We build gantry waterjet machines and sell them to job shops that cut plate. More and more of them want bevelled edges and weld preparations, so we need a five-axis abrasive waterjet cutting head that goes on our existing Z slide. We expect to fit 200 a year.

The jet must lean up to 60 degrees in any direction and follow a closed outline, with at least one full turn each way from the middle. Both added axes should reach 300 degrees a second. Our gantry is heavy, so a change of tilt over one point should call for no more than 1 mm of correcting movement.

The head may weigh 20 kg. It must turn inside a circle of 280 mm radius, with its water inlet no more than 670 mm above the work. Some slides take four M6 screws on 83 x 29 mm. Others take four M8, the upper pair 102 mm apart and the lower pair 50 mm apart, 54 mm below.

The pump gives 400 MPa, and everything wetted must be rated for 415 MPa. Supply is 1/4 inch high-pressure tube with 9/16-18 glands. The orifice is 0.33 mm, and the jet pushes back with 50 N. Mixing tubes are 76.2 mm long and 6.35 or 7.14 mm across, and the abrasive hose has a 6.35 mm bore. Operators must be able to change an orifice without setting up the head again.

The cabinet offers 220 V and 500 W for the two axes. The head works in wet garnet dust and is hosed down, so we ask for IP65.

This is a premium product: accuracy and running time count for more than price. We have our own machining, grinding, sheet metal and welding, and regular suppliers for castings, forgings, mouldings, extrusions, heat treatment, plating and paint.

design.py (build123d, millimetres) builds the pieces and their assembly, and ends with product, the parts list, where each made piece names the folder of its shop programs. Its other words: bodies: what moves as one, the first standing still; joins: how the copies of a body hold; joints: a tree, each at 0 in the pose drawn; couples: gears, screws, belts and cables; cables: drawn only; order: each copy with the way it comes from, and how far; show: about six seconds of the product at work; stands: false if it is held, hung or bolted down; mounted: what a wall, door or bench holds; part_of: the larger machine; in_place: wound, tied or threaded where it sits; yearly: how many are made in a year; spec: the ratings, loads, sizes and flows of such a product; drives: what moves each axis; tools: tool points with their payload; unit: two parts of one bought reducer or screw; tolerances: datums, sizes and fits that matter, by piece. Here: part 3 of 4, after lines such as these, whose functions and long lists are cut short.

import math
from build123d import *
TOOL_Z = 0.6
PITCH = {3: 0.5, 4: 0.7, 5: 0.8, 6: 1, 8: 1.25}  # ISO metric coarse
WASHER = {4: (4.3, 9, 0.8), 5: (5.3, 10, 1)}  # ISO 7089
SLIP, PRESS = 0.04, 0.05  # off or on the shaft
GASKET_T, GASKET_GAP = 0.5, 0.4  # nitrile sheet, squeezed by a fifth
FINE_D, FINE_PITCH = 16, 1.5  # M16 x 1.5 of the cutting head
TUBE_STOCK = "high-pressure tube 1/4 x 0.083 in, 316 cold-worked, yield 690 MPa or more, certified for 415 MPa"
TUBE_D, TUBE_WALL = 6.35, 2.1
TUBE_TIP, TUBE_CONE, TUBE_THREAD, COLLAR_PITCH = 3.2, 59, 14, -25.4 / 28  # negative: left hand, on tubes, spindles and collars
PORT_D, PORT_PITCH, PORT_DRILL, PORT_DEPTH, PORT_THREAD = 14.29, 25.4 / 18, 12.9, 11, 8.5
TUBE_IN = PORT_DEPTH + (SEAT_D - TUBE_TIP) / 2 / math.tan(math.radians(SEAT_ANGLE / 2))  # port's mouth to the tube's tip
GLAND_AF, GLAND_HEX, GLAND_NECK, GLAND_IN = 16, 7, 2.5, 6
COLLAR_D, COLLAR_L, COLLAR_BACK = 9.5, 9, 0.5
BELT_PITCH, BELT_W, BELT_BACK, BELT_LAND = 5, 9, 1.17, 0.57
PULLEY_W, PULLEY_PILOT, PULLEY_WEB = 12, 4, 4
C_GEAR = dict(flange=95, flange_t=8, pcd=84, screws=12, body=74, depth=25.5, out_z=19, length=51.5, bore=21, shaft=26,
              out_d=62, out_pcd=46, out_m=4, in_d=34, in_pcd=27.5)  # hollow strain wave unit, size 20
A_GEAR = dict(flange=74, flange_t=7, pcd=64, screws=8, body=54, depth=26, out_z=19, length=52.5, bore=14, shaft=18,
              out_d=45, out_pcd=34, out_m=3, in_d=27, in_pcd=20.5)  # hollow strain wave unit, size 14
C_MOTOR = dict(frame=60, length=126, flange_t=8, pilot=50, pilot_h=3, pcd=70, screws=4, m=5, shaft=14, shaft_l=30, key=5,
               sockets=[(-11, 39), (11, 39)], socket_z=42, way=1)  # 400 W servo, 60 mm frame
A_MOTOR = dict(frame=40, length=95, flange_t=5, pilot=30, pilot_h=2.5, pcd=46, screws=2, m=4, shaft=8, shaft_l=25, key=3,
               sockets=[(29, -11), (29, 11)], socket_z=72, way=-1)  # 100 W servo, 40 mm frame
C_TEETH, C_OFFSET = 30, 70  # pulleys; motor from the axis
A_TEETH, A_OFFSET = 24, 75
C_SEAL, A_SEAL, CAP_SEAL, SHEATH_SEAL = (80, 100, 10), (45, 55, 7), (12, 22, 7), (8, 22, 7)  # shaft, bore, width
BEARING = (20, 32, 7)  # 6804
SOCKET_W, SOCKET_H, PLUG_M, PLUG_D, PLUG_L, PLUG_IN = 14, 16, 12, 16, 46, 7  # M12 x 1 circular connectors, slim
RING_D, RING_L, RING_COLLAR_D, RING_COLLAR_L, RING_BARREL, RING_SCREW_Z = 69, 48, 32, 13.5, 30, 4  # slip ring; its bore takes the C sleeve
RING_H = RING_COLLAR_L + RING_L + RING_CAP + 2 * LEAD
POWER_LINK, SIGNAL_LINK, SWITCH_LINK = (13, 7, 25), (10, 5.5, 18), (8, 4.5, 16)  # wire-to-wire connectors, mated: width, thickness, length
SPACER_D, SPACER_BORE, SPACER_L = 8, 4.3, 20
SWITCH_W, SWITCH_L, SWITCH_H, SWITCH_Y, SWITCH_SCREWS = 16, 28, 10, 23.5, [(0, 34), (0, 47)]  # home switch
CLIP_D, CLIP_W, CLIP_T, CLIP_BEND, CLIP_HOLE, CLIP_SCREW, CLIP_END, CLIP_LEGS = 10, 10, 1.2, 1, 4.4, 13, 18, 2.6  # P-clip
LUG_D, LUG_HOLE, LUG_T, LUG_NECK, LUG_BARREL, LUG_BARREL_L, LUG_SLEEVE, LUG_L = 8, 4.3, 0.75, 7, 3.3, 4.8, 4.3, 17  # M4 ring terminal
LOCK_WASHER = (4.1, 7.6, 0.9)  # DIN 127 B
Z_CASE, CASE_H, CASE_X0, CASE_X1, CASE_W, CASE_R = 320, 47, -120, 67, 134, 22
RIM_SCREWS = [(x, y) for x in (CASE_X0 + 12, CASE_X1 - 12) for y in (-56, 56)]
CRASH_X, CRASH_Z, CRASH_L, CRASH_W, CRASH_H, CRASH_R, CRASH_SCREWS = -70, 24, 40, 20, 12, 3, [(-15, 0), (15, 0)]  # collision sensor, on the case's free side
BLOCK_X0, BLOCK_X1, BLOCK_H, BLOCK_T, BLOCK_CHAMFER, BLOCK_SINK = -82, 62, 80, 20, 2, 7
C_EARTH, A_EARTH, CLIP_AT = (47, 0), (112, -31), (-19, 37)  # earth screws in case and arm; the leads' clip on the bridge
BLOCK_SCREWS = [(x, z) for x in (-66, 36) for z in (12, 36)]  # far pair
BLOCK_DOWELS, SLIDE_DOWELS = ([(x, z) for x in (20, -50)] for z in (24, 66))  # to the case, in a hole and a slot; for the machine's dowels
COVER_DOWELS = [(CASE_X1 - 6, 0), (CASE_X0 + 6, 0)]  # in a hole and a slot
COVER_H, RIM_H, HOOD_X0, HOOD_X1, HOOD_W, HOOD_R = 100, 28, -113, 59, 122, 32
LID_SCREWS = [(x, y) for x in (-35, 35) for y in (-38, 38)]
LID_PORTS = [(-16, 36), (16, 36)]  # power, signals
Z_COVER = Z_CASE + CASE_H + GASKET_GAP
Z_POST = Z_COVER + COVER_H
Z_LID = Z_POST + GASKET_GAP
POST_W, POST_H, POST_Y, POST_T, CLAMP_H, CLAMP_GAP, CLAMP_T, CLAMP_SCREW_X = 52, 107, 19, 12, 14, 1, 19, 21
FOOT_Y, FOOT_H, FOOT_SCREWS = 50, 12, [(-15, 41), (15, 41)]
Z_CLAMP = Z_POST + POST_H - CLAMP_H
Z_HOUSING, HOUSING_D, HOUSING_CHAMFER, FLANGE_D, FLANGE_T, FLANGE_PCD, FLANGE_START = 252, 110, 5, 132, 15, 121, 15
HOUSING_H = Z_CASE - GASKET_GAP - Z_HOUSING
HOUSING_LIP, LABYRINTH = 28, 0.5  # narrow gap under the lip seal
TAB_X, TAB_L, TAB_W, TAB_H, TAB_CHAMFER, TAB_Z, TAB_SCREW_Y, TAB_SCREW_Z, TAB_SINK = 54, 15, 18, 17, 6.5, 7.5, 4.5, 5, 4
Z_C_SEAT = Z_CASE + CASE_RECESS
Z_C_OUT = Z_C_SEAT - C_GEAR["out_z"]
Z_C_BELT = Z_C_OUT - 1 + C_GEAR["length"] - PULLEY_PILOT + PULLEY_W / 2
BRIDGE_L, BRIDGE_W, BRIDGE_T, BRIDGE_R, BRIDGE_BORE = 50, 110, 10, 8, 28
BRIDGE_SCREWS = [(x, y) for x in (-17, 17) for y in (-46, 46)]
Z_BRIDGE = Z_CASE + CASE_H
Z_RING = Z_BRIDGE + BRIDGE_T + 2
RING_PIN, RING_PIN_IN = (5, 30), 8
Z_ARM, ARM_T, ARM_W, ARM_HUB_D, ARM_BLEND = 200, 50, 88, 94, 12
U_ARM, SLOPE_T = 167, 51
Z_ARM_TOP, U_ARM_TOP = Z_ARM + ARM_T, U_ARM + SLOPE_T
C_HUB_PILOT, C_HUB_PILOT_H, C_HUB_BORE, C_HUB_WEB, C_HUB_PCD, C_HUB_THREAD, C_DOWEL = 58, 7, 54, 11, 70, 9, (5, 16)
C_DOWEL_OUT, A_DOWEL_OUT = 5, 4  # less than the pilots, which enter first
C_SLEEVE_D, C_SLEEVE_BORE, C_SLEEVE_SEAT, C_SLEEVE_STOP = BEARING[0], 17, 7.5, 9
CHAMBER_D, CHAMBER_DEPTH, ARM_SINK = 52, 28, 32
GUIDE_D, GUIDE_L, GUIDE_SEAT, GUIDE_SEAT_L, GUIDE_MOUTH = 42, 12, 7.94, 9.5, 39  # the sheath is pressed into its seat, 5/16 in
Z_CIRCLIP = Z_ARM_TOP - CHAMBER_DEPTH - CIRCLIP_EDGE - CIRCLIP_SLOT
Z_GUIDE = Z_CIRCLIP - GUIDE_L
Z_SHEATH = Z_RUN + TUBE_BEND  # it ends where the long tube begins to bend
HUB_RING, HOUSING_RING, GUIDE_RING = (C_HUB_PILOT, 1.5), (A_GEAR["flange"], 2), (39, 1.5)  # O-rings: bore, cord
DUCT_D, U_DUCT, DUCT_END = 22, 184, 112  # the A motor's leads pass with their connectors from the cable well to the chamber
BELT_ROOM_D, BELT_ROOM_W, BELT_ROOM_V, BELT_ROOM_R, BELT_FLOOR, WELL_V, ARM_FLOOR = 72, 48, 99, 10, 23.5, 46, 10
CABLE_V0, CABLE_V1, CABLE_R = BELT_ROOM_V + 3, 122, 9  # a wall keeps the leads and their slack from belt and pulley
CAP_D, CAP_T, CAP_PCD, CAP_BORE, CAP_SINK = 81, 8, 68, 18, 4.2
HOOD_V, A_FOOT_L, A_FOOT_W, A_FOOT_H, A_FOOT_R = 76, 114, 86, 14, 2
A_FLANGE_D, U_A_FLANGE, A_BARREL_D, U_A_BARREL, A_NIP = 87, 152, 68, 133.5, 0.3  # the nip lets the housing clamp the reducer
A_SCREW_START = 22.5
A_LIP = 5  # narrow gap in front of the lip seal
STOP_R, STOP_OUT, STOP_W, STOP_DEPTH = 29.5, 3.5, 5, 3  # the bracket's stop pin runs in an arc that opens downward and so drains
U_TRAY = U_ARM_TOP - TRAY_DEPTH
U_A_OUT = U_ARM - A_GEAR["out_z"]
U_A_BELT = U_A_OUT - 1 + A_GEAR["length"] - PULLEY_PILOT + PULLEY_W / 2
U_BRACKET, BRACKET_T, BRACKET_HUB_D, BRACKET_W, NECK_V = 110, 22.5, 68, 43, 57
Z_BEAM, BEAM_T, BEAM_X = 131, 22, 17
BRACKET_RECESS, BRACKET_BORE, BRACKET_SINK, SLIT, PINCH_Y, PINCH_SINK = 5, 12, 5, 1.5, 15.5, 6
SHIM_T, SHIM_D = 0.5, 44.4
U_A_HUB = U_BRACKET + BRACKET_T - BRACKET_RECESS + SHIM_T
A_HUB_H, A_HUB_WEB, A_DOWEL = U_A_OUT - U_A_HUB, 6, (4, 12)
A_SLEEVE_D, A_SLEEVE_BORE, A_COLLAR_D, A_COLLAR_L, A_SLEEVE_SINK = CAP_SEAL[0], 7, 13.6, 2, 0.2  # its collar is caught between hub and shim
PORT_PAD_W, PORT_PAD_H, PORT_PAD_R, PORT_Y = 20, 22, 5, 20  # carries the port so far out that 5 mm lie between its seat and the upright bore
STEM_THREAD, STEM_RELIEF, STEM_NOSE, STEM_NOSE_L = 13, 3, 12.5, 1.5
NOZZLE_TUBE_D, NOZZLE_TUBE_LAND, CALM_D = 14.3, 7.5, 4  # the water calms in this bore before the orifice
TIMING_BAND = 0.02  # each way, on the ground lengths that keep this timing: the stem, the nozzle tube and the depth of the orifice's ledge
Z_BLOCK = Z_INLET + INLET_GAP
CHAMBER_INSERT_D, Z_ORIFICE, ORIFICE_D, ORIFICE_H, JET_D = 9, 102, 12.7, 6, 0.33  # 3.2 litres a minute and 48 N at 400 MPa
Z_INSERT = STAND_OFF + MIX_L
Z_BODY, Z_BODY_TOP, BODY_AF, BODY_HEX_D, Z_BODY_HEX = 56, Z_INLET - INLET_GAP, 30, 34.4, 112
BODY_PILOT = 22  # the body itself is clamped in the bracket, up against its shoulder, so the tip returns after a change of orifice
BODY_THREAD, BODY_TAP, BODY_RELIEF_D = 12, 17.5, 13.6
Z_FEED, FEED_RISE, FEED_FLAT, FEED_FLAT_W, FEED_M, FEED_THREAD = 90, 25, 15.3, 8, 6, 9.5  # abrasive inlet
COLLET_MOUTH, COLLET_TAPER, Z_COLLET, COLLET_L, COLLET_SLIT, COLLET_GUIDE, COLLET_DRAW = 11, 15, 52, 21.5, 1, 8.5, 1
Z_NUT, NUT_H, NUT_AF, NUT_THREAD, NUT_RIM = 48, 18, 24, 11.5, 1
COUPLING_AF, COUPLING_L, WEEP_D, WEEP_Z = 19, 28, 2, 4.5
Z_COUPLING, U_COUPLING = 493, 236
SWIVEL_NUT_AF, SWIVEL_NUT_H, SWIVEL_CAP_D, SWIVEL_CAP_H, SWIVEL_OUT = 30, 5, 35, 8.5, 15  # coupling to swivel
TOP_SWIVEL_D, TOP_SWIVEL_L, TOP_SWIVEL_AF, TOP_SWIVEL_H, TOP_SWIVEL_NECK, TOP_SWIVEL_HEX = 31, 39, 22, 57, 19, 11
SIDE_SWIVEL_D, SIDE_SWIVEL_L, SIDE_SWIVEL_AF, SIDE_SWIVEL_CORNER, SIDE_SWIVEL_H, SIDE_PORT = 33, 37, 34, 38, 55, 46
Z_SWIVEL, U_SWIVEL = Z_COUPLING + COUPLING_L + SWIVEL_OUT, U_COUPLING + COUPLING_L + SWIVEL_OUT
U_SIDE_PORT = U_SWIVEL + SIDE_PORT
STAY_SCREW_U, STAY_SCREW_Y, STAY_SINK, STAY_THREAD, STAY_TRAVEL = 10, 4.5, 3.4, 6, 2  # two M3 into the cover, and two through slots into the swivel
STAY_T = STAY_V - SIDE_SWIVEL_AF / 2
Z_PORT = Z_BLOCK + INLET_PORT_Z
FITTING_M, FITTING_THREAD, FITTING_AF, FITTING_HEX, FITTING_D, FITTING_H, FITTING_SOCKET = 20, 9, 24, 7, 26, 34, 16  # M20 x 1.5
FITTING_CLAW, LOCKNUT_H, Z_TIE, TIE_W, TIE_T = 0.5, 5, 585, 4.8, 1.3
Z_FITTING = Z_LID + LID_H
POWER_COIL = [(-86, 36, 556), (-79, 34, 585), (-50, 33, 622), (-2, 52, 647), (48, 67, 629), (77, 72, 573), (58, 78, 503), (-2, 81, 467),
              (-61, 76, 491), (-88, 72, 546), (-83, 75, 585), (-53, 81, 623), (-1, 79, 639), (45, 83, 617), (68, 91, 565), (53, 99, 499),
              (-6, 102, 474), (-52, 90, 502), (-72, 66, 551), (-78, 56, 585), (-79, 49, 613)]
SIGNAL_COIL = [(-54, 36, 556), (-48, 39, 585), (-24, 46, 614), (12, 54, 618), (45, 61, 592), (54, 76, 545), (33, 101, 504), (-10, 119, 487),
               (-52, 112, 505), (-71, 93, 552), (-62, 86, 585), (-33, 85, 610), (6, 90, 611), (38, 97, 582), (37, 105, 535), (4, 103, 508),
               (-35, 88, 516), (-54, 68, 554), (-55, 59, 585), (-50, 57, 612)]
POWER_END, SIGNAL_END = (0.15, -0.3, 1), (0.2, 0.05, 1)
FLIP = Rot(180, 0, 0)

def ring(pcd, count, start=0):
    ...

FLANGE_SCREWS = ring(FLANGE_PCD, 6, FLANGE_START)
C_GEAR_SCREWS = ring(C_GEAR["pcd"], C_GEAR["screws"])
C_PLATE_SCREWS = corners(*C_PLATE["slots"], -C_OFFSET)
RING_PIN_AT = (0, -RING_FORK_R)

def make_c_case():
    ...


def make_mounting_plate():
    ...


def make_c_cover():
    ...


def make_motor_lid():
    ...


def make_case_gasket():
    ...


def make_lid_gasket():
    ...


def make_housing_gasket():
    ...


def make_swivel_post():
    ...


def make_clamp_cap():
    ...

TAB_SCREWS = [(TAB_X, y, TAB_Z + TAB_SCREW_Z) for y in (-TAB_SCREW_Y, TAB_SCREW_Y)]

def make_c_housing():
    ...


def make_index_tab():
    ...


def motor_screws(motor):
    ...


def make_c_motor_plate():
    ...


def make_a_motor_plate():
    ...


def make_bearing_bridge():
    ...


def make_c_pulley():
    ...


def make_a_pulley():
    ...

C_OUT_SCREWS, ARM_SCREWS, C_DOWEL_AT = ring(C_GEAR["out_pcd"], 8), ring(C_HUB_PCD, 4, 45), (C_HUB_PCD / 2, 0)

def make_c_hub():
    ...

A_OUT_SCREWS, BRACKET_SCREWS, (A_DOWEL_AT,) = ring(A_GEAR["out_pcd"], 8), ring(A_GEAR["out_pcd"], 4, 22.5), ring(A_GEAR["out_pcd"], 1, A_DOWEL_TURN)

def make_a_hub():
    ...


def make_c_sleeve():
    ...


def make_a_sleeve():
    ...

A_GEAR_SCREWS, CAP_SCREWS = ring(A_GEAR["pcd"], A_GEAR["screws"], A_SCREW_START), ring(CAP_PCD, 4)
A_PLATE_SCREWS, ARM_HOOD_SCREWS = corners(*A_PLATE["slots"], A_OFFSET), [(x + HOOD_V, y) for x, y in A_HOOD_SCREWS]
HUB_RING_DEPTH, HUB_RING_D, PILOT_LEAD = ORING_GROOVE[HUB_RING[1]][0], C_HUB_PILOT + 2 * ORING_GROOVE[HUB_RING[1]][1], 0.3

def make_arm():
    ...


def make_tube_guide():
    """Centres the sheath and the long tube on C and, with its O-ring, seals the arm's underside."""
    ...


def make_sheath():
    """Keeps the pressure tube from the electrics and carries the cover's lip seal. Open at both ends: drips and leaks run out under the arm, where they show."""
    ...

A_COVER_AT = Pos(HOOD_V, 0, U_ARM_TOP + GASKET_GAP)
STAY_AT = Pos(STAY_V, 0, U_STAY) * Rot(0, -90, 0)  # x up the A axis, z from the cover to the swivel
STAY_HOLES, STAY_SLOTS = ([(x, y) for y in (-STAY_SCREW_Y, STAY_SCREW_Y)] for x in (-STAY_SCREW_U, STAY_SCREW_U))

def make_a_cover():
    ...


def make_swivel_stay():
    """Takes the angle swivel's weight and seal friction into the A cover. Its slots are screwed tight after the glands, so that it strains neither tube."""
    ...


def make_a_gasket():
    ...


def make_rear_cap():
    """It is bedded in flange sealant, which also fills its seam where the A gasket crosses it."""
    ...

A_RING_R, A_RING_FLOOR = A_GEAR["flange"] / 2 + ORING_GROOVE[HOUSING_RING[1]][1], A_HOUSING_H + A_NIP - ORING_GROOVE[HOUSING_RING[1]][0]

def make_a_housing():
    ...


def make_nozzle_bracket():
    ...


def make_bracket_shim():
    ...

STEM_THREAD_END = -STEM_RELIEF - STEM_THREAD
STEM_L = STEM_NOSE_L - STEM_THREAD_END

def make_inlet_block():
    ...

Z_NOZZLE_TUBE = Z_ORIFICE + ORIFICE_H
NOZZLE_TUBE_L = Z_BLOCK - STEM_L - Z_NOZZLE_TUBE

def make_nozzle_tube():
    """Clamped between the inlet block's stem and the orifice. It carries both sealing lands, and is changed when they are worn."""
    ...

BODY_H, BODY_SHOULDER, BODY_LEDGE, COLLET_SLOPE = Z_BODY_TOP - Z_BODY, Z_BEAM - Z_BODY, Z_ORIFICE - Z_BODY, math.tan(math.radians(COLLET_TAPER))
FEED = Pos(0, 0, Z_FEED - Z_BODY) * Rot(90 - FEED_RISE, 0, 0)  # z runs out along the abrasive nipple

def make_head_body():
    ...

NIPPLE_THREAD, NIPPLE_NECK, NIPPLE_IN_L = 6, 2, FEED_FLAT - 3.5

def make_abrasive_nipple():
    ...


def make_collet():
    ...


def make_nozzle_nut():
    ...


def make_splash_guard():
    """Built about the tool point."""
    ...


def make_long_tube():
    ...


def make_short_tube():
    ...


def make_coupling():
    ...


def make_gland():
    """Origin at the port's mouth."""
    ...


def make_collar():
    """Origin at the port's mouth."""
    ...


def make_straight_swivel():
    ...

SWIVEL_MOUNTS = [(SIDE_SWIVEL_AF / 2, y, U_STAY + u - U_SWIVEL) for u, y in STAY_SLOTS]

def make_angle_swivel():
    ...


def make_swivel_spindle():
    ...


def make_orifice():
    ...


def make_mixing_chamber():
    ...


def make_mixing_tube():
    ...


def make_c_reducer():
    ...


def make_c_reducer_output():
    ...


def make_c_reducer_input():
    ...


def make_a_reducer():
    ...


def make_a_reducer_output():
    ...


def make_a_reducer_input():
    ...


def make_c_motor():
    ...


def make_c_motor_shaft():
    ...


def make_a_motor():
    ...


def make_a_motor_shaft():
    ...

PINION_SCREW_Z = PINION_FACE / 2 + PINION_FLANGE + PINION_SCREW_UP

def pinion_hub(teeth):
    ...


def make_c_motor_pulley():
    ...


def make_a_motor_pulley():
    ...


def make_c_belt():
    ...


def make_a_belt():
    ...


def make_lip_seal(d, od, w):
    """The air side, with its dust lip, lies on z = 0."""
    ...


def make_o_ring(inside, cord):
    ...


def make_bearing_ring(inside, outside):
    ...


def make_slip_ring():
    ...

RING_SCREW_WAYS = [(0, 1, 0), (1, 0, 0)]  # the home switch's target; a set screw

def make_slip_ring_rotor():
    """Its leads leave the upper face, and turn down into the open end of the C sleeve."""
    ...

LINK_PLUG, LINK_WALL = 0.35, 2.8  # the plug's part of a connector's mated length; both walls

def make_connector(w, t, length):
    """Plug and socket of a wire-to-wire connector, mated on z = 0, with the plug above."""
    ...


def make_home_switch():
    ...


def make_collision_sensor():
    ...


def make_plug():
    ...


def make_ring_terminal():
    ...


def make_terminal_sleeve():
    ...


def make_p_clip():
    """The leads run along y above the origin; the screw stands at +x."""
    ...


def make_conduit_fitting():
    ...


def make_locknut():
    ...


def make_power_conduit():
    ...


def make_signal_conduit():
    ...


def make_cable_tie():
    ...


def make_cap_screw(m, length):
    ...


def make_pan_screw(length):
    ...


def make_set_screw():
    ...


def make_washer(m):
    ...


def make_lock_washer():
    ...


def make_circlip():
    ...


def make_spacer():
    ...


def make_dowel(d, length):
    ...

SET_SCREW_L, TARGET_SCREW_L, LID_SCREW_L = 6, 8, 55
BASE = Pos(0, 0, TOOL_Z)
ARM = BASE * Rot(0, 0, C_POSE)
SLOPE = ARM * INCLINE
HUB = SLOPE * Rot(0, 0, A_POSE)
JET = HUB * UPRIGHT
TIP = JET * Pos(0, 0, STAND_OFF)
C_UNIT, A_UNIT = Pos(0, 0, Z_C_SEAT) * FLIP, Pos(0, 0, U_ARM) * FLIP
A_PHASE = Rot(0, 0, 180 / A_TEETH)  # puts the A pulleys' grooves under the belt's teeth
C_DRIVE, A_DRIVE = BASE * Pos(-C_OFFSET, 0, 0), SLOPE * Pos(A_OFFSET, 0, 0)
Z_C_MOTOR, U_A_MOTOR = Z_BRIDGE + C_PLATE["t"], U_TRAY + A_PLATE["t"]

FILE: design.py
C_PULLEY, A_PULLEY = BASE * Pos(0, 0, Z_C_BELT - PULLEY_W / 2), SLOPE * Pos(0, 0, U_A_BELT - PULLEY_W / 2) * A_PHASE
C_PINION, A_PINION = C_DRIVE * Pos(0, 0, Z_C_BELT), A_DRIVE * Pos(0, 0, U_A_BELT) * A_PHASE
BLOCK = BASE * Pos(0, CASE_W / 2 + BLOCK_T, Z_CASE) * Rot(90, 0, 0)
CRASH = BASE * Pos(CRASH_X, -CASE_W / 2, Z_CASE + CRASH_Z) * Rot(90, 0, 0)
STAY = SLOPE * STAY_AT
C_COUPLING, A_COUPLING = ARM * Pos(0, 0, Z_COUPLING), HUB * Pos(0, 0, U_COUPLING) * Rot(0, 0, 45)
PORTS = [BASE * Pos(0, 0, Z_SWIVEL + TOP_SWIVEL_H), C_COUPLING * Pos(0, 0, COUPLING_L), C_COUPLING * FLIP,
         SLOPE * Pos(0, -SIDE_SWIVEL_AF / 2, U_SIDE_PORT) * Rot(90, 0, 0), A_COUPLING * Pos(0, 0, COUPLING_L), A_COUPLING * FLIP,
         JET * Pos(0, PORT_Y, Z_PORT) * Rot(-90, 0, 0)]  # in the water's order
POWER_PLUGS, ENCODER_PLUGS = ([drive * Pos(*m["sockets"][k], z + m["socket_z"] + m["way"] * SOCKET_H / 2) * Rot(90 - 90 * m["way"], 0, 0)
                               for drive, z, m in ((C_DRIVE, Z_C_MOTOR, C_MOTOR), (A_DRIVE, U_A_MOTOR, A_MOTOR))] for k in (0, 1))
Z_PILLAR = Z_BRIDGE + BRIDGE_T + SPACER_L
CLIP = BASE * Pos(*CLIP_AT, Z_PILLAR) * Rot(0, 0, -90) * Pos(-CLIP_SCREW, 0, 0)
EARTHS = [BASE * Pos(*C_EARTH, Z_BRIDGE), SLOPE * Pos(*A_EARTH, U_ARM_TOP)]
LUGS = [EARTHS[k] * Pos(0, 0, WASHER[4][2] + under * LUG_T) * Rot(0, 0, turn) for k, under, turn in ((0, 0, 90), (0, 1, -90), (1, 0, 90))]  # supply; to and from the slip ring
LOCK_WASHERS = [lug * Pos(0, 0, LUG_T) for lug in LUGS[1:]]
RING = ARM * Pos(0, 0, Z_RING)
# Connectors part the slip ring from the loom (beside the ring) and from the arm (in the C hub's hollow), and the home switch from the loom.
POWER_LINKS, SIGNAL_LINKS = ([BASE * Pos(22, 48, z) * Rot(0, -90, 0), ARM * Pos(-4, 10 * side, 268) * Rot(0, 0, 90 - 90 * side)] for z, side in ((404, -1), (419, 1)))
Z_SWITCH_LINK, LOOM_D = 412, 4.2
SWITCH_LINKS = [BASE * Pos(0, 40.5, Z_SWITCH_LINK)]
FREE_ENDS = [BASE * Plane(coil[-1], z_dir=-Vector(end)).location * Pos(0, 0, -FITTING_H) for coil, end in ((POWER_COIL, POWER_END), (SIGNAL_COIL, SIGNAL_END))]


def at(frame, points, z, turn=Rot(0, 0, 0)):
    return [frame * Pos(x, y, z) * turn for x, y in points]


def copies(piece, places):
    return [place * piece for place in places]


if __name__ == "__main__":
    spindle, coupling, fitting = make_swivel_spindle(), make_coupling(), make_conduit_fitting()
    assembly = Compound(children=[
        BASE * Pos(0, 0, Z_CASE) * make_c_case(),  # C case-1
        BLOCK * make_mounting_plate(),  # Mounting plate-1
        *copies(make_cap_screw(6, 25), at(BLOCK, BLOCK_SCREWS, BLOCK_SINK, FLIP)),  # Mounting plate screw
        *copies(make_dowel(*C_DOWEL), at(BLOCK, BLOCK_DOWELS, BLOCK_T - C_DOWEL_OUT)),  # Plate dowel
        CRASH * make_collision_sensor(),  # Collision sensor-1
        *copies(make_cap_screw(4, 20), at(CRASH, CRASH_SCREWS, CRASH_H)),  # Sensor screw
        BASE * C_UNIT * make_c_reducer(),  # C reducer-1
        ARM * C_UNIT * make_c_reducer_output(),  # C reducer output-1
        BASE * C_UNIT * make_c_reducer_input(),  # C reducer input-1
        *copies(make_cap_screw(3, 16), at(BASE, C_GEAR_SCREWS, Z_C_SEAT - C_GEAR["flange_t"], FLIP)),  # C reducer screw
        ARM * Pos(0, 0, Z_ARM_TOP) * make_c_hub(),  # C hub-1
        ARM * Pos(0, 0, Z_C_OUT - C_SLEEVE_STOP) * make_c_sleeve(),  # C sleeve-1
        *copies(make_cap_screw(4, 16), at(ARM, C_OUT_SCREWS, Z_C_OUT - C_HUB_WEB, FLIP)),  # C hub screw
        ARM * Pos(*C_DOWEL_AT, Z_ARM_TOP - C_DOWEL_OUT) * make_dowel(*C_DOWEL),  # Arm dowel-1
        BASE * Pos(0, 0, Z_HOUSING) * make_c_housing(),  # C housing-1
        BASE * Pos(0, 0, Z_HOUSING + HOUSING_LIP) * make_lip_seal(*C_SEAL),  # C seal-1
        BASE * Pos(0, 0, Z_CASE - (GASKET_T + GASKET_GAP) / 2) * make_housing_gasket(),  # Housing gasket-1
        *copies(make_cap_screw(5, 25), at(BASE, FLANGE_SCREWS, Z_HOUSING + HOUSING_H - FLANGE_T, FLIP)),  # Housing screw
        BASE * Pos(TAB_X, 0, Z_HOUSING + TAB_Z) * make_index_tab(),  # Index tab-1
        *copies(make_cap_screw(3, 16), [BASE * Pos(x + TAB_L - TAB_SINK, y, Z_HOUSING + z) * Rot(0, 90, 0) for x, y, z in TAB_SCREWS]),  # Tab screw
        C_PULLEY * make_c_pulley(),  # C pulley-1
        A_PULLEY * make_a_pulley(),  # A pulley-1
        *copies(make_cap_screw(3, 8), at(C_PULLEY, ring(C_GEAR["in_pcd"], 6), PULLEY_PILOT + PULLEY_WEB) + at(A_PULLEY, ring(A_GEAR["in_pcd"], 6), PULLEY_PILOT + PULLEY_WEB)),  # Pulley screw
        C_DRIVE * Pos(0, 0, Z_BRIDGE) * make_c_motor_plate(),  # C motor plate-1
        C_DRIVE * Pos(0, 0, Z_C_MOTOR) * make_c_motor(),  # C motor-1
        C_DRIVE * Pos(0, 0, Z_C_MOTOR) * make_c_motor_shaft(),  # C motor shaft-1
        *copies(make_cap_screw(5, 16), at(C_DRIVE, motor_screws(C_MOTOR), Z_C_MOTOR + C_MOTOR["flange_t"])),  # C motor screw
        C_PINION * make_c_motor_pulley(),  # C motor pulley-1
        A_PINION * make_a_motor_pulley(),  # A motor pulley-1
        *copies(make_set_screw(), [p * Pos(0, m["shaft"] / 2 + SET_SCREW_L, PINION_SCREW_Z) * Rot(-90, 0, 0) for p, m in ((C_PINION, C_MOTOR), (A_PINION, A_MOTOR))]),  # Set screw
        C_PINION * make_c_belt(),  # C belt-1
        *copies(make_washer(5), at(BASE, C_PLATE_SCREWS, Z_C_MOTOR)),  # C plate washer
        *copies(make_cap_screw(5, 20), at(BASE, C_PLATE_SCREWS, Z_C_MOTOR + WASHER[5][2])),  # C plate screw
        BASE * Pos(0, 0, Z_BRIDGE) * make_bearing_bridge(),  # Bearing bridge-1
        *copies(make_cap_screw(5, 20), at(BASE, BRIDGE_SCREWS, Z_BRIDGE + BRIDGE_T)),  # Bridge screw
        BASE * Pos(0, 0, Z_BRIDGE + BRIDGE_T - BEARING[2]) * make_bearing_ring(24.2, BEARING[1]),  # Bearing outer ring-1
        ARM * Pos(0, 0, Z_BRIDGE + BRIDGE_T - BEARING[2]) * make_bearing_ring(BEARING[0], 23.8),  # Bearing inner ring-1
        BASE * Pos(*CLIP_AT, Z_BRIDGE + BRIDGE_T) * make_spacer(),  # Spacer-1
        BASE * Pos(*RING_PIN_AT, Z_BRIDGE + BRIDGE_T - RING_PIN_IN) * make_dowel(*RING_PIN),  # Torque pin-1
        CLIP * make_p_clip(),  # P-clip-1
        CLIP * Pos(CLIP_SCREW, 0, CLIP_LEGS) * make_washer(4),  # Clip washer-1
        CLIP * Pos(CLIP_SCREW, 0, CLIP_LEGS + WASHER[4][2]) * make_cap_screw(4, 30),  # Clip screw-1
        *copies(make_washer(4), EARTHS),  # Earth washer
        *copies(make_ring_terminal(), LUGS),  # Ring terminal
        *copies(make_terminal_sleeve(), LUGS),  # Terminal sleeve
        *copies(make_lock_washer(), LOCK_WASHERS),  # Lock washer
        *copies(make_cap_screw(4, 10), [p * Pos(0, 0, LOCK_WASHER[2]) for p in LOCK_WASHERS]),  # Earth screw
        BASE * Pos(0, 0, Z_RING) * make_slip_ring(),  # Slip ring-1
        RING * make_slip_ring_rotor(),  # Slip ring rotor-1
        RING * Pos((C_SLEEVE_D - SLIP) / 2 + SET_SCREW_L, 0, RING_SCREW_Z) * Rot(0, 90, 0) * make_set_screw(),  # Ring set screw-1
        RING * Pos(0, (C_SLEEVE_D - SLIP) / 2 + TARGET_SCREW_L, RING_SCREW_Z) * Rot(-90, 0, 0) * make_cap_screw(4, TARGET_SCREW_L),  # Target screw-1
        BASE * Pos(0, 0, Z_BRIDGE + BRIDGE_T) * make_home_switch(),  # Home switch-1
        *copies(make_cap_screw(3, 16), at(BASE, SWITCH_SCREWS, Z_BRIDGE + BRIDGE_T + SWITCH_H)),  # Switch screw
        *copies(make_plug(), POWER_PLUGS),  # Power plug
        *copies(make_plug(), ENCODER_PLUGS),  # Encoder plug
        *copies(make_connector(*POWER_LINK), POWER_LINKS),  # Power connector
        *copies(make_connector(*SIGNAL_LINK), SIGNAL_LINKS),  # Signal connector
        *copies(make_connector(*SWITCH_LINK), SWITCH_LINKS),  # Switch connector
        *copies(make_dowel(*A_DOWEL), at(BASE, COVER_DOWELS, Z_BRIDGE + A_DOWEL_OUT, FLIP)),  # Cover dowel
        BASE * Pos(0, 0, Z_BRIDGE - (GASKET_T - GASKET_GAP) / 2) * make_case_gasket(),  # Case gasket-1
        BASE * Pos(0, 0, Z_COVER) * make_c_cover(),  # C cover-1
        BASE * Pos(0, 0, Z_POST) * FLIP * make_lip_seal(*SHEATH_SEAL),  # Tube seal-1
        *copies(make_cap_screw(5, 40), at(BASE, RIM_SCREWS, Z_COVER + RIM_H)),  # Rim screw
        C_DRIVE * Pos(0, 0, Z_POST - (GASKET_T - GASKET_GAP) / 2) * make_lid_gasket(),  # Lid gasket-1
        C_DRIVE * Pos(0, 0, Z_LID) * make_motor_lid(),  # Motor lid-1
        *copies(make_washer(4), at(C_DRIVE, LID_SCREWS, Z_FITTING)),  # Lid washer
        *copies(make_pan_screw(LID_SCREW_L), at(C_DRIVE, LID_SCREWS, Z_FITTING + WASHER[4][2])),  # Lid screw
        *copies(fitting, at(C_DRIVE, LID_PORTS, Z_FITTING, Rot(0, 0, 30)) + FREE_ENDS),  # Conduit fitting
        *copies(make_locknut(), FREE_ENDS),  # Locknut
        BASE * make_power_conduit(),  # Power conduit-1
        BASE * make_signal_conduit(),  # Signal conduit-1
        BASE * Pos(0, 0, Z_TIE) * make_cable_tie(),  # Cable tie-1
        BASE * Pos(0, 0, Z_POST) * make_swivel_post(),  # Swivel post-1
        *copies(make_cap_screw(6, 20), at(BASE, FOOT_SCREWS, Z_POST + FOOT_H)),  # Post screw
        BASE * Pos(0, 0, Z_CLAMP) * make_clamp_cap(),  # Clamp cap-1
        *copies(make_cap_screw(5, 30), [BASE * Pos(x, -CLAMP_GAP / 2 - CLAMP_T, Z_CLAMP + CLAMP_H / 2) * Rot(90, 0, 0) for x in (-CLAMP_SCREW_X, CLAMP_SCREW_X)]),  # Clamp screw
        BASE * Pos(0, 0, Z_SWIVEL) * make_straight_swivel(),  # Straight swivel-1
        ARM * Pos(0, 0, Z_SWIVEL) * spindle,  # Straight swivel spindle-1
        SLOPE * Pos(0, 0, U_SWIVEL) * make_angle_swivel(),  # Angle swivel-1
        HUB * Pos(0, 0, U_SWIVEL) * spindle,  # Angle swivel spindle-1
        *copies(coupling, [C_COUPLING * Rot(0, 0, 180), A_COUPLING]),  # Coupling
        *copies(make_gland(), PORTS),  # Gland
        *copies(make_collar(), PORTS[1:]),  # Collar
        ARM * make_long_tube(),  # Long tube-1
        HUB * make_short_tube(),  # Short tube-1
        SLOPE * Pos(0, 0, U_ARM) * make_arm(),  # Arm-1
        *copies(make_cap_screw(5, 25), at(ARM, ARM_SCREWS, Z_ARM + ARM_SINK, FLIP)),  # Arm screw
        ARM * Pos(0, 0, Z_ARM_TOP - HUB_RING_DEPTH / 2) * make_o_ring(*HUB_RING),  # Hub O-ring-1
        ARM * Pos(0, 0, Z_GUIDE) * make_tube_guide(),  # Tube guide-1
        ARM * Pos(0, 0, Z_GUIDE + GUIDE_L / 2) * make_o_ring(*GUIDE_RING),  # Guide O-ring-1
        ARM * Pos(0, 0, Z_SHEATH) * make_sheath(),  # Sheath-1
        ARM * Pos(0, 0, Z_CIRCLIP) * make_circlip(),  # Circlip-1
        SLOPE * Rot(0, 0, A_SCREW_START) * A_UNIT * make_a_reducer(),  # A reducer-1
        HUB * A_UNIT * make_a_reducer_output(),  # A reducer output-1
        SLOPE * A_PHASE * A_UNIT * make_a_reducer_input(),  # A reducer input-1
        *copies(make_cap_screw(3, 35), at(SLOPE, A_GEAR_SCREWS, U_ARM + BELT_FLOOR)),  # A reducer screw
        HUB * Pos(0, 0, U_A_HUB) * make_a_hub(),  # A hub-1
        HUB * Pos(0, 0, U_A_HUB + A_SLEEVE_SINK) * make_a_sleeve(),  # A sleeve-1
        *copies(make_cap_screw(3, 10), at(HUB, A_OUT_SCREWS, U_A_OUT - A_HUB_WEB, FLIP)),  # A hub screw
        HUB * Pos(*A_DOWEL_AT, U_A_HUB - A_DOWEL_OUT) * make_dowel(*A_DOWEL),  # Bracket dowel-1
        SLOPE * Pos(0, 0, U_A_BARREL) * make_a_housing(),  # A housing-1
        SLOPE * Pos(0, 0, U_A_BARREL + A_LIP) * make_lip_seal(*A_SEAL),  # A seal-1
        SLOPE * Pos(0, 0, (U_A_BARREL + A_RING_FLOOR + U_ARM) / 2) * make_o_ring(*HOUSING_RING),  # Housing O-ring-1
        A_DRIVE * Pos(0, 0, U_TRAY) * make_a_motor_plate(),  # A motor plate-1
        A_DRIVE * Pos(0, 0, U_A_MOTOR) * make_a_motor(),  # A motor-1
        A_DRIVE * Pos(0, 0, U_A_MOTOR) * A_PHASE * make_a_motor_shaft(),  # A motor shaft-1
        *copies(make_cap_screw(4, 10), at(A_DRIVE, motor_screws(A_MOTOR), U_A_MOTOR + A_MOTOR["flange_t"])),  # A motor screw
        SLOPE * Pos(0, 0, U_A_BELT) * make_a_belt(),  # A belt-1
        *copies(make_washer(4), at(SLOPE, A_PLATE_SCREWS, U_A_MOTOR)),  # A plate washer
        *copies(make_cap_screw(4, 16), at(SLOPE, A_PLATE_SCREWS, U_A_MOTOR + WASHER[4][2])),  # A plate screw
        SLOPE * Pos(0, 0, U_ARM_TOP - CAP_T) * make_rear_cap(),  # Rear cap-1
        SLOPE * Pos(0, 0, U_ARM_TOP) * FLIP * make_lip_seal(*CAP_SEAL),  # Cap seal-1
        *copies(make_cap_screw(4, 12), at(SLOPE, CAP_SCREWS, U_ARM_TOP - CAP_SINK)),  # Cap screw
        SLOPE * Pos(HOOD_V, 0, U_ARM_TOP - (GASKET_T - GASKET_GAP) / 2) * make_a_gasket(),  # A gasket-1
        SLOPE * A_COVER_AT * make_a_cover(),  # A cover-1
        STAY * make_swivel_stay(),  # Swivel stay-1
        *copies(make_cap_screw(3, 8), at(STAY, STAY_HOLES, STAY_T - STAY_SINK) + at(STAY, STAY_SLOTS, STAY_SINK, FLIP)),  # Stay screw
        *copies(make_washer(4), at(SLOPE, ARM_HOOD_SCREWS, U_ARM_TOP + GASKET_GAP + A_FOOT_H)),  # A cover washer
        *copies(make_pan_screw(25), at(SLOPE, ARM_HOOD_SCREWS, U_ARM_TOP + GASKET_GAP + A_FOOT_H + WASHER[4][2])),  # A cover screw
        HUB * Pos(0, 0, U_BRACKET) * make_nozzle_bracket(),  # Nozzle bracket-1
        HUB * Pos(STOP_R, 0, U_BRACKET + BRACKET_T + STOP_OUT) * FLIP * make_dowel(*A_DOWEL),  # Stop pin-1
        HUB * Pos(0, 0, U_A_HUB - SHIM_T) * make_bracket_shim(),  # Bracket shim-1
        *copies(make_cap_screw(4, 20), at(HUB, BRACKET_SCREWS, U_BRACKET + BRACKET_SINK, FLIP)),  # Bracket screw
        JET * Pos(BEAM_X - PINCH_SINK, PINCH_Y, Z_BEAM + BEAM_T / 2) * Rot(0, 90, 0) * make_cap_screw(5, 20),  # Pinch screw-1
        JET * Pos(0, 0, Z_BLOCK) * make_inlet_block(),  # Inlet block-1
        JET * Pos(0, 0, Z_NOZZLE_TUBE) * make_nozzle_tube(),  # Nozzle tube-1
        JET * Pos(0, 0, Z_BODY) * make_head_body(),  # Head body-1
        JET * Pos(0, 0, Z_ORIFICE) * make_orifice(),  # Orifice-1
        JET * Pos(0, 0, Z_INSERT) * make_mixing_chamber(),  # Mixing chamber-1
        JET * Pos(0, 0, Z_BODY) * FEED * Pos(0, 0, FEED_FLAT) * make_abrasive_nipple(),  # Abrasive nipple-1
        TIP * make_mixing_tube(),  # Mixing tube-1

        JET * Pos(0, 0, Z_COLLET) * make_collet(),  # Collet-1
        JET * Pos(0, 0, Z_NUT) * make_nozzle_nut(),  # Nozzle nut-1
        JET * make_splash_guard(),  # Splash guard-1
    ])


# ---------------------------------------------------------------- product
def spot(frame, x=0, y=0, z=0):
    return [round(v, 3) for v in (frame * Pos(x, y, z)).position]


def way(frame, x=0, y=0, z=1):
    return [round(v, 6) for v in (Location((0, 0, 0), frame.orientation) * Pos(x, y, z)).position]


def each(name, first, last=None):
    """each("Pin", 3) is Pin-1 to Pin-3, each("Pin", 4, 6) Pin-4 to Pin-6."""
    return [f"{name}-{k}" for k in (range(first, last + 1) if last else range(1, first + 1))]


def one(*names):
    return [f"{name}-1" for name in names]


def thread(male, d, pitch, start, end):
    return {"male": male, "d": d, "pitch": pitch, "from": list(start), "to": list(end)}


def made(name, material, finish, **more):
    return {name: {"folder": name.lower().replace(" ", "_"), "material": material, "finish": finish, **more}}


def unit(bought, material, finish, grams, **more):
    return {"bought": bought, "material": material, "finish": finish, "grams": grams, **more}


def reducer_pieces(axis, g, name, grams):
    low = g["out_z"] + 1 - g["length"]
    return {f"{axis} reducer": unit(name, "alloy steel", "grey steel", grams[0]),
            f"{axis} reducer output": unit(name, "bearing steel", "bright steel", grams[1], threads=[
                thread(False, g["out_m"], PITCH[g["out_m"]], (x, y, g["out_z"]), (x, y, g["out_z"] - 1.5 * g["out_m"])) for x, y in ring(g["out_pcd"], 8)]),
            f"{axis} reducer input": unit(name, "alloy steel", "bright steel", grams[2], threads=[
                thread(False, 3, PITCH[3], (x, y, low), (x, y, low + 4.5)) for x, y in ring(g["in_pcd"], 6)])}


def motor_pieces(axis, m, teeth, centres, name, grams):
    mouth, belt_teeth = m["socket_z"] + m["way"] * SOCKET_H / 2, teeth + 2 * centres // BELT_PITCH
    return {f"{axis} motor": unit(name, "aluminium", "black paint", grams[0], threads=[
                thread(True, PLUG_M, 1, (x, y, mouth), (x, y, mouth + m["way"] * PLUG_IN)) for x, y in m["sockets"]]),
            f"{axis} motor shaft": unit(name, "steel", "bright steel", grams[1]),
            f"{axis} motor pulley": unit(f"timing pulley HTD 5M, {teeth} teeth, 9 mm belt, bore {m['shaft']}, keyway", "aluminium 6061", "aluminium", grams[2], threads=[
                thread(False, 4, PITCH[4], (0, m["shaft"] / 2, PINION_SCREW_Z), (0, pinion_hub(teeth) / 2, PINION_SCREW_Z))]),
            f"{axis} belt": unit(f"timing belt round-tooth 5 mm, 9 wide, endless, {belt_teeth * BELT_PITCH} long, {belt_teeth} teeth", "rubber", "black rubber", 9, flexible=True)}


def seal_piece(size, grams):
    return unit("rotary shaft seal {:g} x {:g} x {:g}, type AS, nbr".format(*size), "rubber NBR", "black rubber", grams)


def o_ring_piece(size):
    return {"bought": "ORING {:g}x{:g}".format(*size), "material": "rubber NBR"}


def plug_piece(name):
    return unit(name, "PA6", "black plastic", 18, threads=[thread(False, PLUG_M, 1, (0, 0, 0), (0, 0, PLUG_IN))])


def screw(size, finish="stainless steel"):
    return {"bought": size, "finish": finish}


def dowel_piece(d, length):
    return unit(f"hardened dowel pin {d} m6 x {length}, stainless C1, ISO 8734", "hardened stainless steel, 50 HRC", "ground steel", round(0.0062 * d * d * length, 1))


def timed_length(datum, face):
    return {"datums": [list(datum)], "features": [{"at": list(face), "place": TIMING_BAND}]}


def put(names, frame, direction, travel, **more):
    return {"put": names, "from": way(frame, *direction), "travel": travel, **more}


def earthing(frame, k, lugs):
    stack = [[f"Earth washer-{k}"], *[[f"Ring terminal-{n}", f"Terminal sleeve-{n}"] for n in lugs], [f"Lock washer-{k}"], [f"Earth screw-{k}"]]
    return [put(names, frame, ABOVE, 25) for names in stack]


def lead(d, finish, *points):
    return {"d": d, "finish": finish, "through": [[body, spot(frame, *p), way(frame, *Vector(along).normalized())] for body, frame, p, along in points]}


ALU, INOX, HARD_INOX, WHITE, HEAD_HRC = "aluminium 6061-T6", "stainless steel 316", "stainless steel 17-4PH", "#f1f1ea paint", 34
STRAIGHT, ANGLE = "high-pressure swivel joint, straight, 1/4 in, 415 MPa", "high-pressure swivel joint, 90 deg, 1/4 in, 415 MPa, with mounting threads"
SLIP_RING = "through-bore slip ring, bore 20, outside 69, 7 power ways 5 A 250 V and 7 screened gold signal ways, 250 rpm"
RING_TERMINAL = "crimp ring terminal M4, red, 0.5-1.5 mm2"
SPINDLE_THREAD = [thread(True, TUBE_D, COLLAR_PITCH, (0, 0, -SWIVEL_OUT - TUBE_IN), (0, 0, TUBE_THREAD - SWIVEL_OUT - TUBE_IN))]
ABOVE, BELOW, FRONT, BACK, RIGHT = (0, 0, 1), (0, 0, -1), (0, -1, 0), (0, 1, 0), (1, 0, 0)
Z_PLUG_END, U_PLUG_END = Z_C_MOTOR + C_MOTOR["socket_z"] + SOCKET_H / 2 + PLUG_L, U_A_MOTOR + A_MOTOR["socket_z"] - SOCKET_H / 2 - PLUG_L
POWER_X, SIGNAL_X, FITTING_Y = LID_PORTS[0][0] - C_OFFSET, LID_PORTS[1][0] - C_OFFSET, LID_PORTS[0][1]


def out_through(x, dx, dy):
    """Up through a fitting on the lid, into its conduit."""
    return [("base", BASE, (x + dx, FITTING_Y + dy, z), ABOVE) for z in (Z_FITTING - FITTING_THREAD - 2, Z_FITTING + FITTING_H - FITTING_SOCKET)]


def through_clip(dy, dz):
    return [("base", CLIP, (-dy, y, CLIP_T + CLIP_D / 2 + dz), FRONT) for y in (CLIP_W / 2 + 2, -CLIP_W / 2 - 2)]


def behind_plugs(x, y):
    """From the clip, up through the cover's window."""
    return [("base", BASE, (x, y, z), ABOVE) for z in (434, 472)]


def through_link(body, link, size, sense=1):
    """In at a connector's shell and out at its plug, or with sense -1 the other way."""
    return [(body, link, (0, 0, size[2] * end), (0, 0, sense)) for end in (LINK_PLUG - 1, LINK_PLUG)][::sense]


def out_of_ring(link, size):
    """From the slip ring's stator round to its connector."""
    z = link.position.Z - TOOL_Z
    return [("base", BASE, (RING_D / 2 - 0.5, 6, z), RIGHT), ("base", BASE, (50, 27, z), BACK), *through_link("base", link, size)]


def lug_end(body, k, sense):
    return (body, LUGS[k], (LUG_L, 0, LUG_BARREL / 2), (sense, 0, 0))


def down_sleeve(side):
    """From the slip ring's rotor over into the sleeve, and down beside the sheath. Until that is in, the connectors pass through the sleeve one after the other."""
    beside = (-2.6, 5.7 * side)
    return [("arm", RING, (11.8, 4.3 * side, RING_H), ABOVE), ("arm", RING, (5, 8.5 * side, RING_H + 10), (-1, 0, 0)), ("arm", RING, (*beside, RING_H - 2), BELOW),
            ("arm", ARM, (*beside, Z_C_OUT - C_HUB_WEB), BELOW)]


def through_duct(y, u):
    return [("arm", SLOPE, (v, y, u), (-1, 0, 0)) for v in (u - 24, CABLE_V1 + 2)]


def to_a_motor(link, size, side):
    x, y = A_MOTOR["sockets"][side > 0]
    return [*down_sleeve(side), *through_link("arm", link, size, -1), *through_duct(4.4 * side, U_DUCT - 2),
            ("arm", SLOPE, ((CABLE_V0 + CABLE_V1) / 2 - 2, 0.7 * y, U_DUCT + 18), ABOVE), ("arm", SLOPE, (A_OFFSET + x, y, U_PLUG_END), ABOVE)]


product = {
    "name": "AC five-axis waterjet cutting head",
    "yearly": 200,
    "pieces": {
        **made("C case", ALU, WHITE), **made("Mounting plate", ALU, WHITE), **made("C cover", ALU, WHITE), **made("Motor lid", ALU, WHITE),
        **made("Swivel post", ALU, WHITE), **made("Clamp cap", ALU, WHITE), **made("C housing", ALU, WHITE), **made("Index tab", ALU, WHITE),
        **made("Arm", ALU, WHITE), **made("A cover", ALU, WHITE), **made("Rear cap", ALU, WHITE), **made("A housing", ALU, WHITE),
        **made("Nozzle bracket", ALU, WHITE),
        **made("C motor plate", ALU, "aluminium"), **made("A motor plate", ALU, "aluminium"), **made("Bearing bridge", ALU, "aluminium"),
        **made("C pulley", ALU, "aluminium"), **made("A pulley", ALU, "aluminium"),
        **made("C hub", "stainless steel 304", "stainless steel"), **made("A hub", "stainless steel 304", "stainless steel"),
        **made("C sleeve", "stainless steel 304", "stainless steel"), **made("A sleeve", "stainless steel 304", "stainless steel"),
        **made("Tube guide", "acetal (POM)", "black plastic"), **made("Sheath", "stainless steel 304", "stainless steel"),
        **made("Case gasket", "rubber NBR", "black rubber"), **made("Lid gasket", "rubber NBR", "black rubber"), **made("A gasket", "rubber NBR", "black rubber"),
        **made("Housing gasket", "rubber NBR", "black rubber"), **made("Bracket shim", "stainless steel 304", "stainless steel"),
        **made("Long tube", INOX, "stainless steel", stock=TUBE_STOCK), **made("Short tube", INOX, "stainless steel", stock=TUBE_STOCK),
        # Block, nozzle tube and body are cut from solution-treated bar, aged to H1075 (34 HRC, 860 MPa yield), and then ground.
        **made("Inlet block", HARD_INOX, "stainless steel", threads=[thread(True, FINE_D, FINE_PITCH, (0, 0, STEM_THREAD_END), (0, 0, -STEM_RELIEF))]),
        **made("Nozzle tube", HARD_INOX, "stainless steel"),
        **made("Head body", HARD_INOX, "stainless steel", threads=[
            thread(False, FINE_D, FINE_PITCH, (0, 0, BODY_H), (0, 0, BODY_H - BODY_TAP)), thread(True, FINE_D, FINE_PITCH, (0, 0, 0), (0, 0, BODY_THREAD)),
            thread(False, FEED_M, PITCH[FEED_M], spot(FEED, z=FEED_FLAT), spot(FEED, z=FEED_FLAT - FEED_THREAD))]),
        **made("Abrasive nipple", INOX, "stainless steel", threads=[thread(True, FEED_M, PITCH[FEED_M], (0, 0, -NIPPLE_NECK), (0, 0, -NIPPLE_NECK - NIPPLE_THREAD))]),
        **made("Nozzle nut", INOX, "stainless steel", threads=[thread(False, FINE_D, FINE_PITCH, (0, 0, NUT_H), (0, 0, NUT_H - NUT_THREAD))]),
        **made("Collet", "brass C360", "brass"), **made("Splash guard", "silicone", "#dfe84a plastic"), **made("Swivel stay", ALU, WHITE),
        **reducer_pieces("C", C_GEAR, "strain wave reducer, hollow unit 20, 50 to 1, 25 N m, bore 21", (938, 276, 120)),
        **reducer_pieces("A", A_GEAR, "strain wave reducer, hollow unit 14, 50 to 1, 5.4 N m, bore 14", (483, 142, 74)),
        **motor_pieces("C", C_MOTOR, C_TEETH, C_OFFSET, "AC servo motor 400 W, 220 V, 1.27 N m, 3000 rpm, 60 mm frame, 24 V brake, absolute encoder", (1490, 110, 65)),
        **motor_pieces("A", A_MOTOR, A_TEETH, A_OFFSET, "AC servo motor 100 W, 220 V, 0.32 N m, 3000 rpm, 40 mm frame, 24 V brake, absolute encoder", (610, 28, 42)),
        "C seal": seal_piece(C_SEAL, 62), "A seal": seal_piece(A_SEAL, 14), "Cap seal": seal_piece(CAP_SEAL, 4), "Tube seal": seal_piece(SHEATH_SEAL, 5),
        "Hub O-ring": o_ring_piece(HUB_RING), "Housing O-ring": o_ring_piece(HOUSING_RING), "Guide O-ring": o_ring_piece(GUIDE_RING),
        "Circlip": unit("bore circlip DIN 472 45 x 1.75, groove 47.5 x 1.85", "spring steel", "blackened spring steel", 6, flexible=True),
        "Bearing outer ring": {"bought": "BEARING 6804"}, "Bearing inner ring": {"bought": "BEARING 6804"},
        "Slip ring": unit(SLIP_RING, "aluminium", "black anodised aluminium", 330),
        "Slip ring rotor": unit(SLIP_RING, "aluminium", "aluminium", 110, threads=[
            thread(False, 4, PITCH[4], *[(x * d / 2, y * d / 2, RING_SCREW_Z) for d in (C_SLEEVE_D, RING_COLLAR_D)]) for x, y, _ in RING_SCREW_WAYS]),
        "Home switch": unit("inductive proximity switch, flat, 4 mm, 24 V PNP", "PBT", "yellow plastic", 12),  # the target screw passes at 1.5
        "Collision sensor": unit("collision sensor, acceleration switch with trip contact, 24 V, IP67, M12 socket", "aluminium", "black anodised aluminium", 30),
        "Power plug": plug_piece("keyed circular plug M12 x 1, M-coded, 5 poles and earth, 630 V, 8 A, crimped"),
        "Encoder plug": plug_piece("keyed circular plug M12 x 1, A-coded, 8 poles, screened, 30 V, 2 A, crimped"),
        "Power connector": unit("keyed latching wire-to-wire connector pair, 8 ways, 3 mm pitch, 600 V, 5 A, crimped", "PA6", "black plastic", 3),
        "Signal connector": unit("keyed latching wire-to-wire connector pair, 8 ways, 2 mm pitch, gold, 2 A, crimped", "PA6", "black plastic", 1.4),
        "Switch connector": unit("keyed latching wire-to-wire connector pair, 3 ways, 2 mm pitch, 2 A, crimped", "PA6", "black plastic", 0.8),
        "Ring terminal": unit(RING_TERMINAL, "copper, tinned", "tin", 0.55), "Terminal sleeve": unit(RING_TERMINAL, "PVC", "red plastic", 0.08),
        "Lock washer": unit("spring lock washer M4, DIN 127 B, 4.1 x 7.6 x 0.9", "zinc steel", "zinc steel", 0.2),
        "Earth washer": screw("ISO7089 M4"), "Earth screw": screw("ISO4762 M4x10"),
        "P-clip": unit("nylon P-clip 10 mm, 10 wide, M4, black", "PA6", "black plastic", 0.85, flexible=True),
        "Clip washer": screw("ISO7089 M4"), "Clip screw": screw("ISO4762 M4x30"),
        "Conduit fitting": unit("conduit fitting M20 x 1.5 with sealing ring, for 15.8 mm corrugated conduit, nylon", "PA6", "black plastic", 11, threads=[
            thread(True, FITTING_M, 1.5, (0, 0, 0), (0, 0, -FITTING_THREAD))]),
        "Locknut": unit("lock nut M20 x 1.5, nylon", "PA6", "black plastic", 1.5, threads=[thread(False, FITTING_M, 1.5, (0, 0, 0), (0, 0, -LOCKNUT_H))]),
        "Power conduit": unit("corrugated conduit 15.8 mm, nylon, 1.15 m", "PA6", "black plastic", 45, flexible=True),
        "Signal conduit": unit("corrugated conduit 15.8 mm, nylon, 0.85 m", "PA6", "black plastic", 34, flexible=True),
        "Cable tie": unit("two cable ties 4.8 x 120, joined, nylon", "PA6", "#cfe6dc plastic", 2, flexible=True),
        "Straight swivel": unit(STRAIGHT, "stainless steel", "stainless steel", 270, threads=[
            thread(False, PORT_D, PORT_PITCH, (0, 0, TOP_SWIVEL_H), (0, 0, TOP_SWIVEL_H - PORT_THREAD))]),
        "Straight swivel spindle": unit(STRAIGHT, "stainless steel", "stainless steel", 17, threads=SPINDLE_THREAD),
        "Angle swivel": unit(ANGLE, "stainless steel", "stainless steel", 370, threads=[
            thread(False, PORT_D, PORT_PITCH, (0, -SIDE_SWIVEL_AF / 2, SIDE_PORT), (0, PORT_THREAD - SIDE_SWIVEL_AF / 2, SIDE_PORT)),
            *[thread(False, 3, PITCH[3], (x, y, z), (x - STAY_THREAD, y, z)) for x, y, z in SWIVEL_MOUNTS]]),
        "Angle swivel spindle": unit(ANGLE, "stainless steel", "stainless steel", 17, threads=SPINDLE_THREAD),
        "Coupling": unit("high-pressure coupling for 1/4 in tube, 9/16-18 both ends, cold-worked 316, 415 MPa", INOX, "stainless steel", 42, threads=[
            thread(False, PORT_D, PORT_PITCH, (0, 0, z), (0, 0, abs(z - PORT_THREAD))) for z in (0, COUPLING_L)]),
        "Gland": unit("high-pressure gland 9/16-18 for 1/4 in tube, 415 MPa", INOX, "stainless steel", 15, threads=[
            thread(True, PORT_D, PORT_PITCH, (0, 0, 0), (0, 0, -GLAND_IN))]),
        "Collar": unit("high-pressure collar 1/4-28 left hand, 415 MPa", INOX, "stainless steel", 3, threads=[
            thread(False, TUBE_D, COLLAR_PITCH, (0, 0, COLLAR_BACK), (0, 0, COLLAR_BACK - COLLAR_L))]),
        "Orifice": unit("waterjet orifice 0.33 mm, ruby in a hardened 17-4 PH mount", "stainless steel", "stainless steel", 5),
        "Mixing chamber": unit("waterjet mixing chamber insert, carbide", "tungsten carbide", "grey steel", 12),
        "Mixing tube": unit("waterjet mixing tube 6.35 x 1.02 x 76.2, carbide", "tungsten carbide", "grey steel", 35),
        "Arm dowel": dowel_piece(*C_DOWEL), "Plate dowel": dowel_piece(*C_DOWEL), "Torque pin": dowel_piece(*RING_PIN),
        "Bracket dowel": dowel_piece(*A_DOWEL), "Cover dowel": dowel_piece(*A_DOWEL), "Stop pin": dowel_piece(*A_DOWEL),
        "Spacer": unit("aluminium round spacer M4 x 20, plain, outside 8", "aluminium", "aluminium", 1.9), "Ring set screw": screw("ISO4026 M4x6", "black steel"),
        "Mounting plate screw": screw("ISO4762 M6x25", WHITE), "Housing screw": screw("ISO4762 M5x25", WHITE), "Tab screw": screw("ISO4762 M3x16", WHITE),
        "Rim screw": screw("ISO4762 M5x40", WHITE), "Post screw": screw("ISO4762 M6x20", WHITE), "Clamp screw": screw("ISO4762 M5x30", WHITE),
        "Cap screw": screw("ISO4762 M4x12", WHITE), "A cover screw": screw("ISO7045 M4x25"), "A cover washer": screw("ISO7089 M4"), "Lid washer": screw("ISO7089 M4"),
        "Lid screw": unit("pan head screw DIN 7985, M4, 55 long, A2", "stainless steel", "stainless steel", 5.5, threads=[thread(True, 4, PITCH[4], (0, 0, 0), (0, 0, -LID_SCREW_L))]),
        "C reducer screw": screw("ISO4762 M3x16", "black steel"), "A reducer screw": screw("ISO4762 M3x35", "black steel"),
        "C hub screw": screw("ISO4762 M4x16", "black steel"), "A hub screw": screw("ISO4762 M3x10", "black steel"), "Pulley screw": screw("ISO4762 M3x8", "black steel"),
        "C motor screw": screw("ISO4762 M5x16"), "A motor screw": screw("ISO4762 M4x10"), "Set screw": screw("ISO4026 M4x6", "black steel"),
        "C plate screw": screw("ISO4762 M5x20"), "C plate washer": screw("ISO7089 M5"), "A plate screw": screw("ISO4762 M4x16"), "A plate washer": screw("ISO7089 M4"),
        "Bridge screw": screw("ISO4762 M5x20"), "Target screw": screw("ISO4762 M4x8", "black steel"), "Switch screw": screw("ISO4762 M3x16"), "Sensor screw": screw("ISO4762 M4x20"),
        "Arm screw": screw("ISO4762 M5x25"), "Bracket screw": screw("ISO4762 M4x20"), "Pinch screw": screw("ISO4762 M5x20"), "Stay screw": screw("ISO4762 M3x8"),
    },
    "tolerances": {
        "Inlet block": timed_length((0, -BODY_PILOT / 2, 0), (NOZZLE_TUBE_LAND / 2, 0, -STEM_L)),
        "Nozzle tube": timed_length(*[((NOZZLE_TUBE_LAND + CALM_D) / 4, 0, z) for z in (0, NOZZLE_TUBE_L)]),
        "Head body": timed_length(((BODY_PILOT + FINE_D) / 4, 0, BODY_H), ((ORIFICE_D + CHAMBER_INSERT_D) / 4, 0, BODY_LEDGE)),
    },
    "bodies": {
        "base": ["C case-1"],
        "arm": [*one("Arm", "C reducer output", "C hub", "C sleeve", "Bearing inner ring", "Slip ring rotor", "Target screw", "Straight swivel spindle", "Coupling",
                     "Long tube", "Tube guide", "Angle swivel", "A reducer", "A housing", "A seal", "A motor plate", "A motor", "A belt", "Rear cap", "Cap seal",
                     "A gasket", "A cover", "Hub O-ring", "Housing O-ring", "Guide O-ring", "Sheath", "Circlip", "Arm dowel", "Ring set screw", "Swivel stay"),
                "Power connector-2", "Signal connector-2", *each("A cover washer", 4), *each("Stay screw", 4),
                "Power plug-2", "Encoder plug-2", "Earth washer-2", "Ring terminal-3", "Terminal sleeve-3", "Lock washer-2", "Earth screw-2",
                *each("C hub screw", 8), *each("Arm screw", 4), *each("Gland", 2, 4), *each("Collar", 3), *each("A reducer screw", 8),
                *each("A motor screw", 2), *each("A plate washer", 4), *each("A plate screw", 4), *each("Cap screw", 4), *each("A cover screw", 4)],
        "head": [*one("Nozzle bracket", "Bracket shim", "A reducer output", "A hub", "A sleeve", "Short tube", "Angle swivel spindle", "Pinch screw", "Inlet block", "Head body", "Orifice",
                      "Mixing chamber", "Abrasive nipple", "Mixing tube", "Collet", "Nozzle nut", "Splash guard", "Nozzle tube", "Bracket dowel", "Stop pin"),
                 "Coupling-2", *each("A hub screw", 8), *each("Bracket screw", 4), *each("Gland", 5, 7), *each("Collar", 4, 6)],
        "C input": [*one("C reducer input", "C pulley"), *each("Pulley screw", 6)],
        "C rotor": one("C motor shaft", "C motor pulley", "Set screw"),
        "A input": [*one("A reducer input", "A pulley"), *each("Pulley screw", 7, 12)],
        "A rotor": [*one("A motor shaft", "A motor pulley"), "Set screw-2"],
    },
    "joins": [
        ["C sleeve-1", "C hub-1", "press"], ["A sleeve-1", "A hub-1", "press"],
        ["C seal-1", "C housing-1", "press"], ["A seal-1", "A housing-1", "press"], ["Cap seal-1", "Rear cap-1", "press"], ["Tube seal-1", "C cover-1", "press"],
        ["Bearing outer ring-1", "Bearing bridge-1", "press"], ["Bearing inner ring-1", "C sleeve-1", "press"],
        ["Arm dowel-1", "C hub-1", "press"], ["Bracket dowel-1", "A hub-1", "press"], ["Stop pin-1", "Nozzle bracket-1", "press"], ["Torque pin-1", "Bearing bridge-1", "press"],
        *[[pin, "C case-1", "press"] for pin in each("Cover dowel", 2) + each("Plate dowel", 2)], ["Sheath-1", "Tube guide-1", "press"],
        ["Straight swivel-1", "Clamp cap-1", "clamp"], ["Head body-1", "Nozzle bracket-1", "clamp"],
        ["Mixing tube-1", "Collet-1", "clamp"],  # closed by the nut and the taper, not by a screw across the slit
        ["Splash guard-1", "Nozzle nut-1", "snap"],
        *[[hose, f"Conduit fitting-{k}", "snap"] for hose, ends in (("Power conduit-1", (1, 3)), ("Signal conduit-1", (2, 4))) for k in ends],
        ["Cable tie-1", "Power conduit-1", "tie"], ["Cable tie-1", "Signal conduit-1", "tie"],
    ],
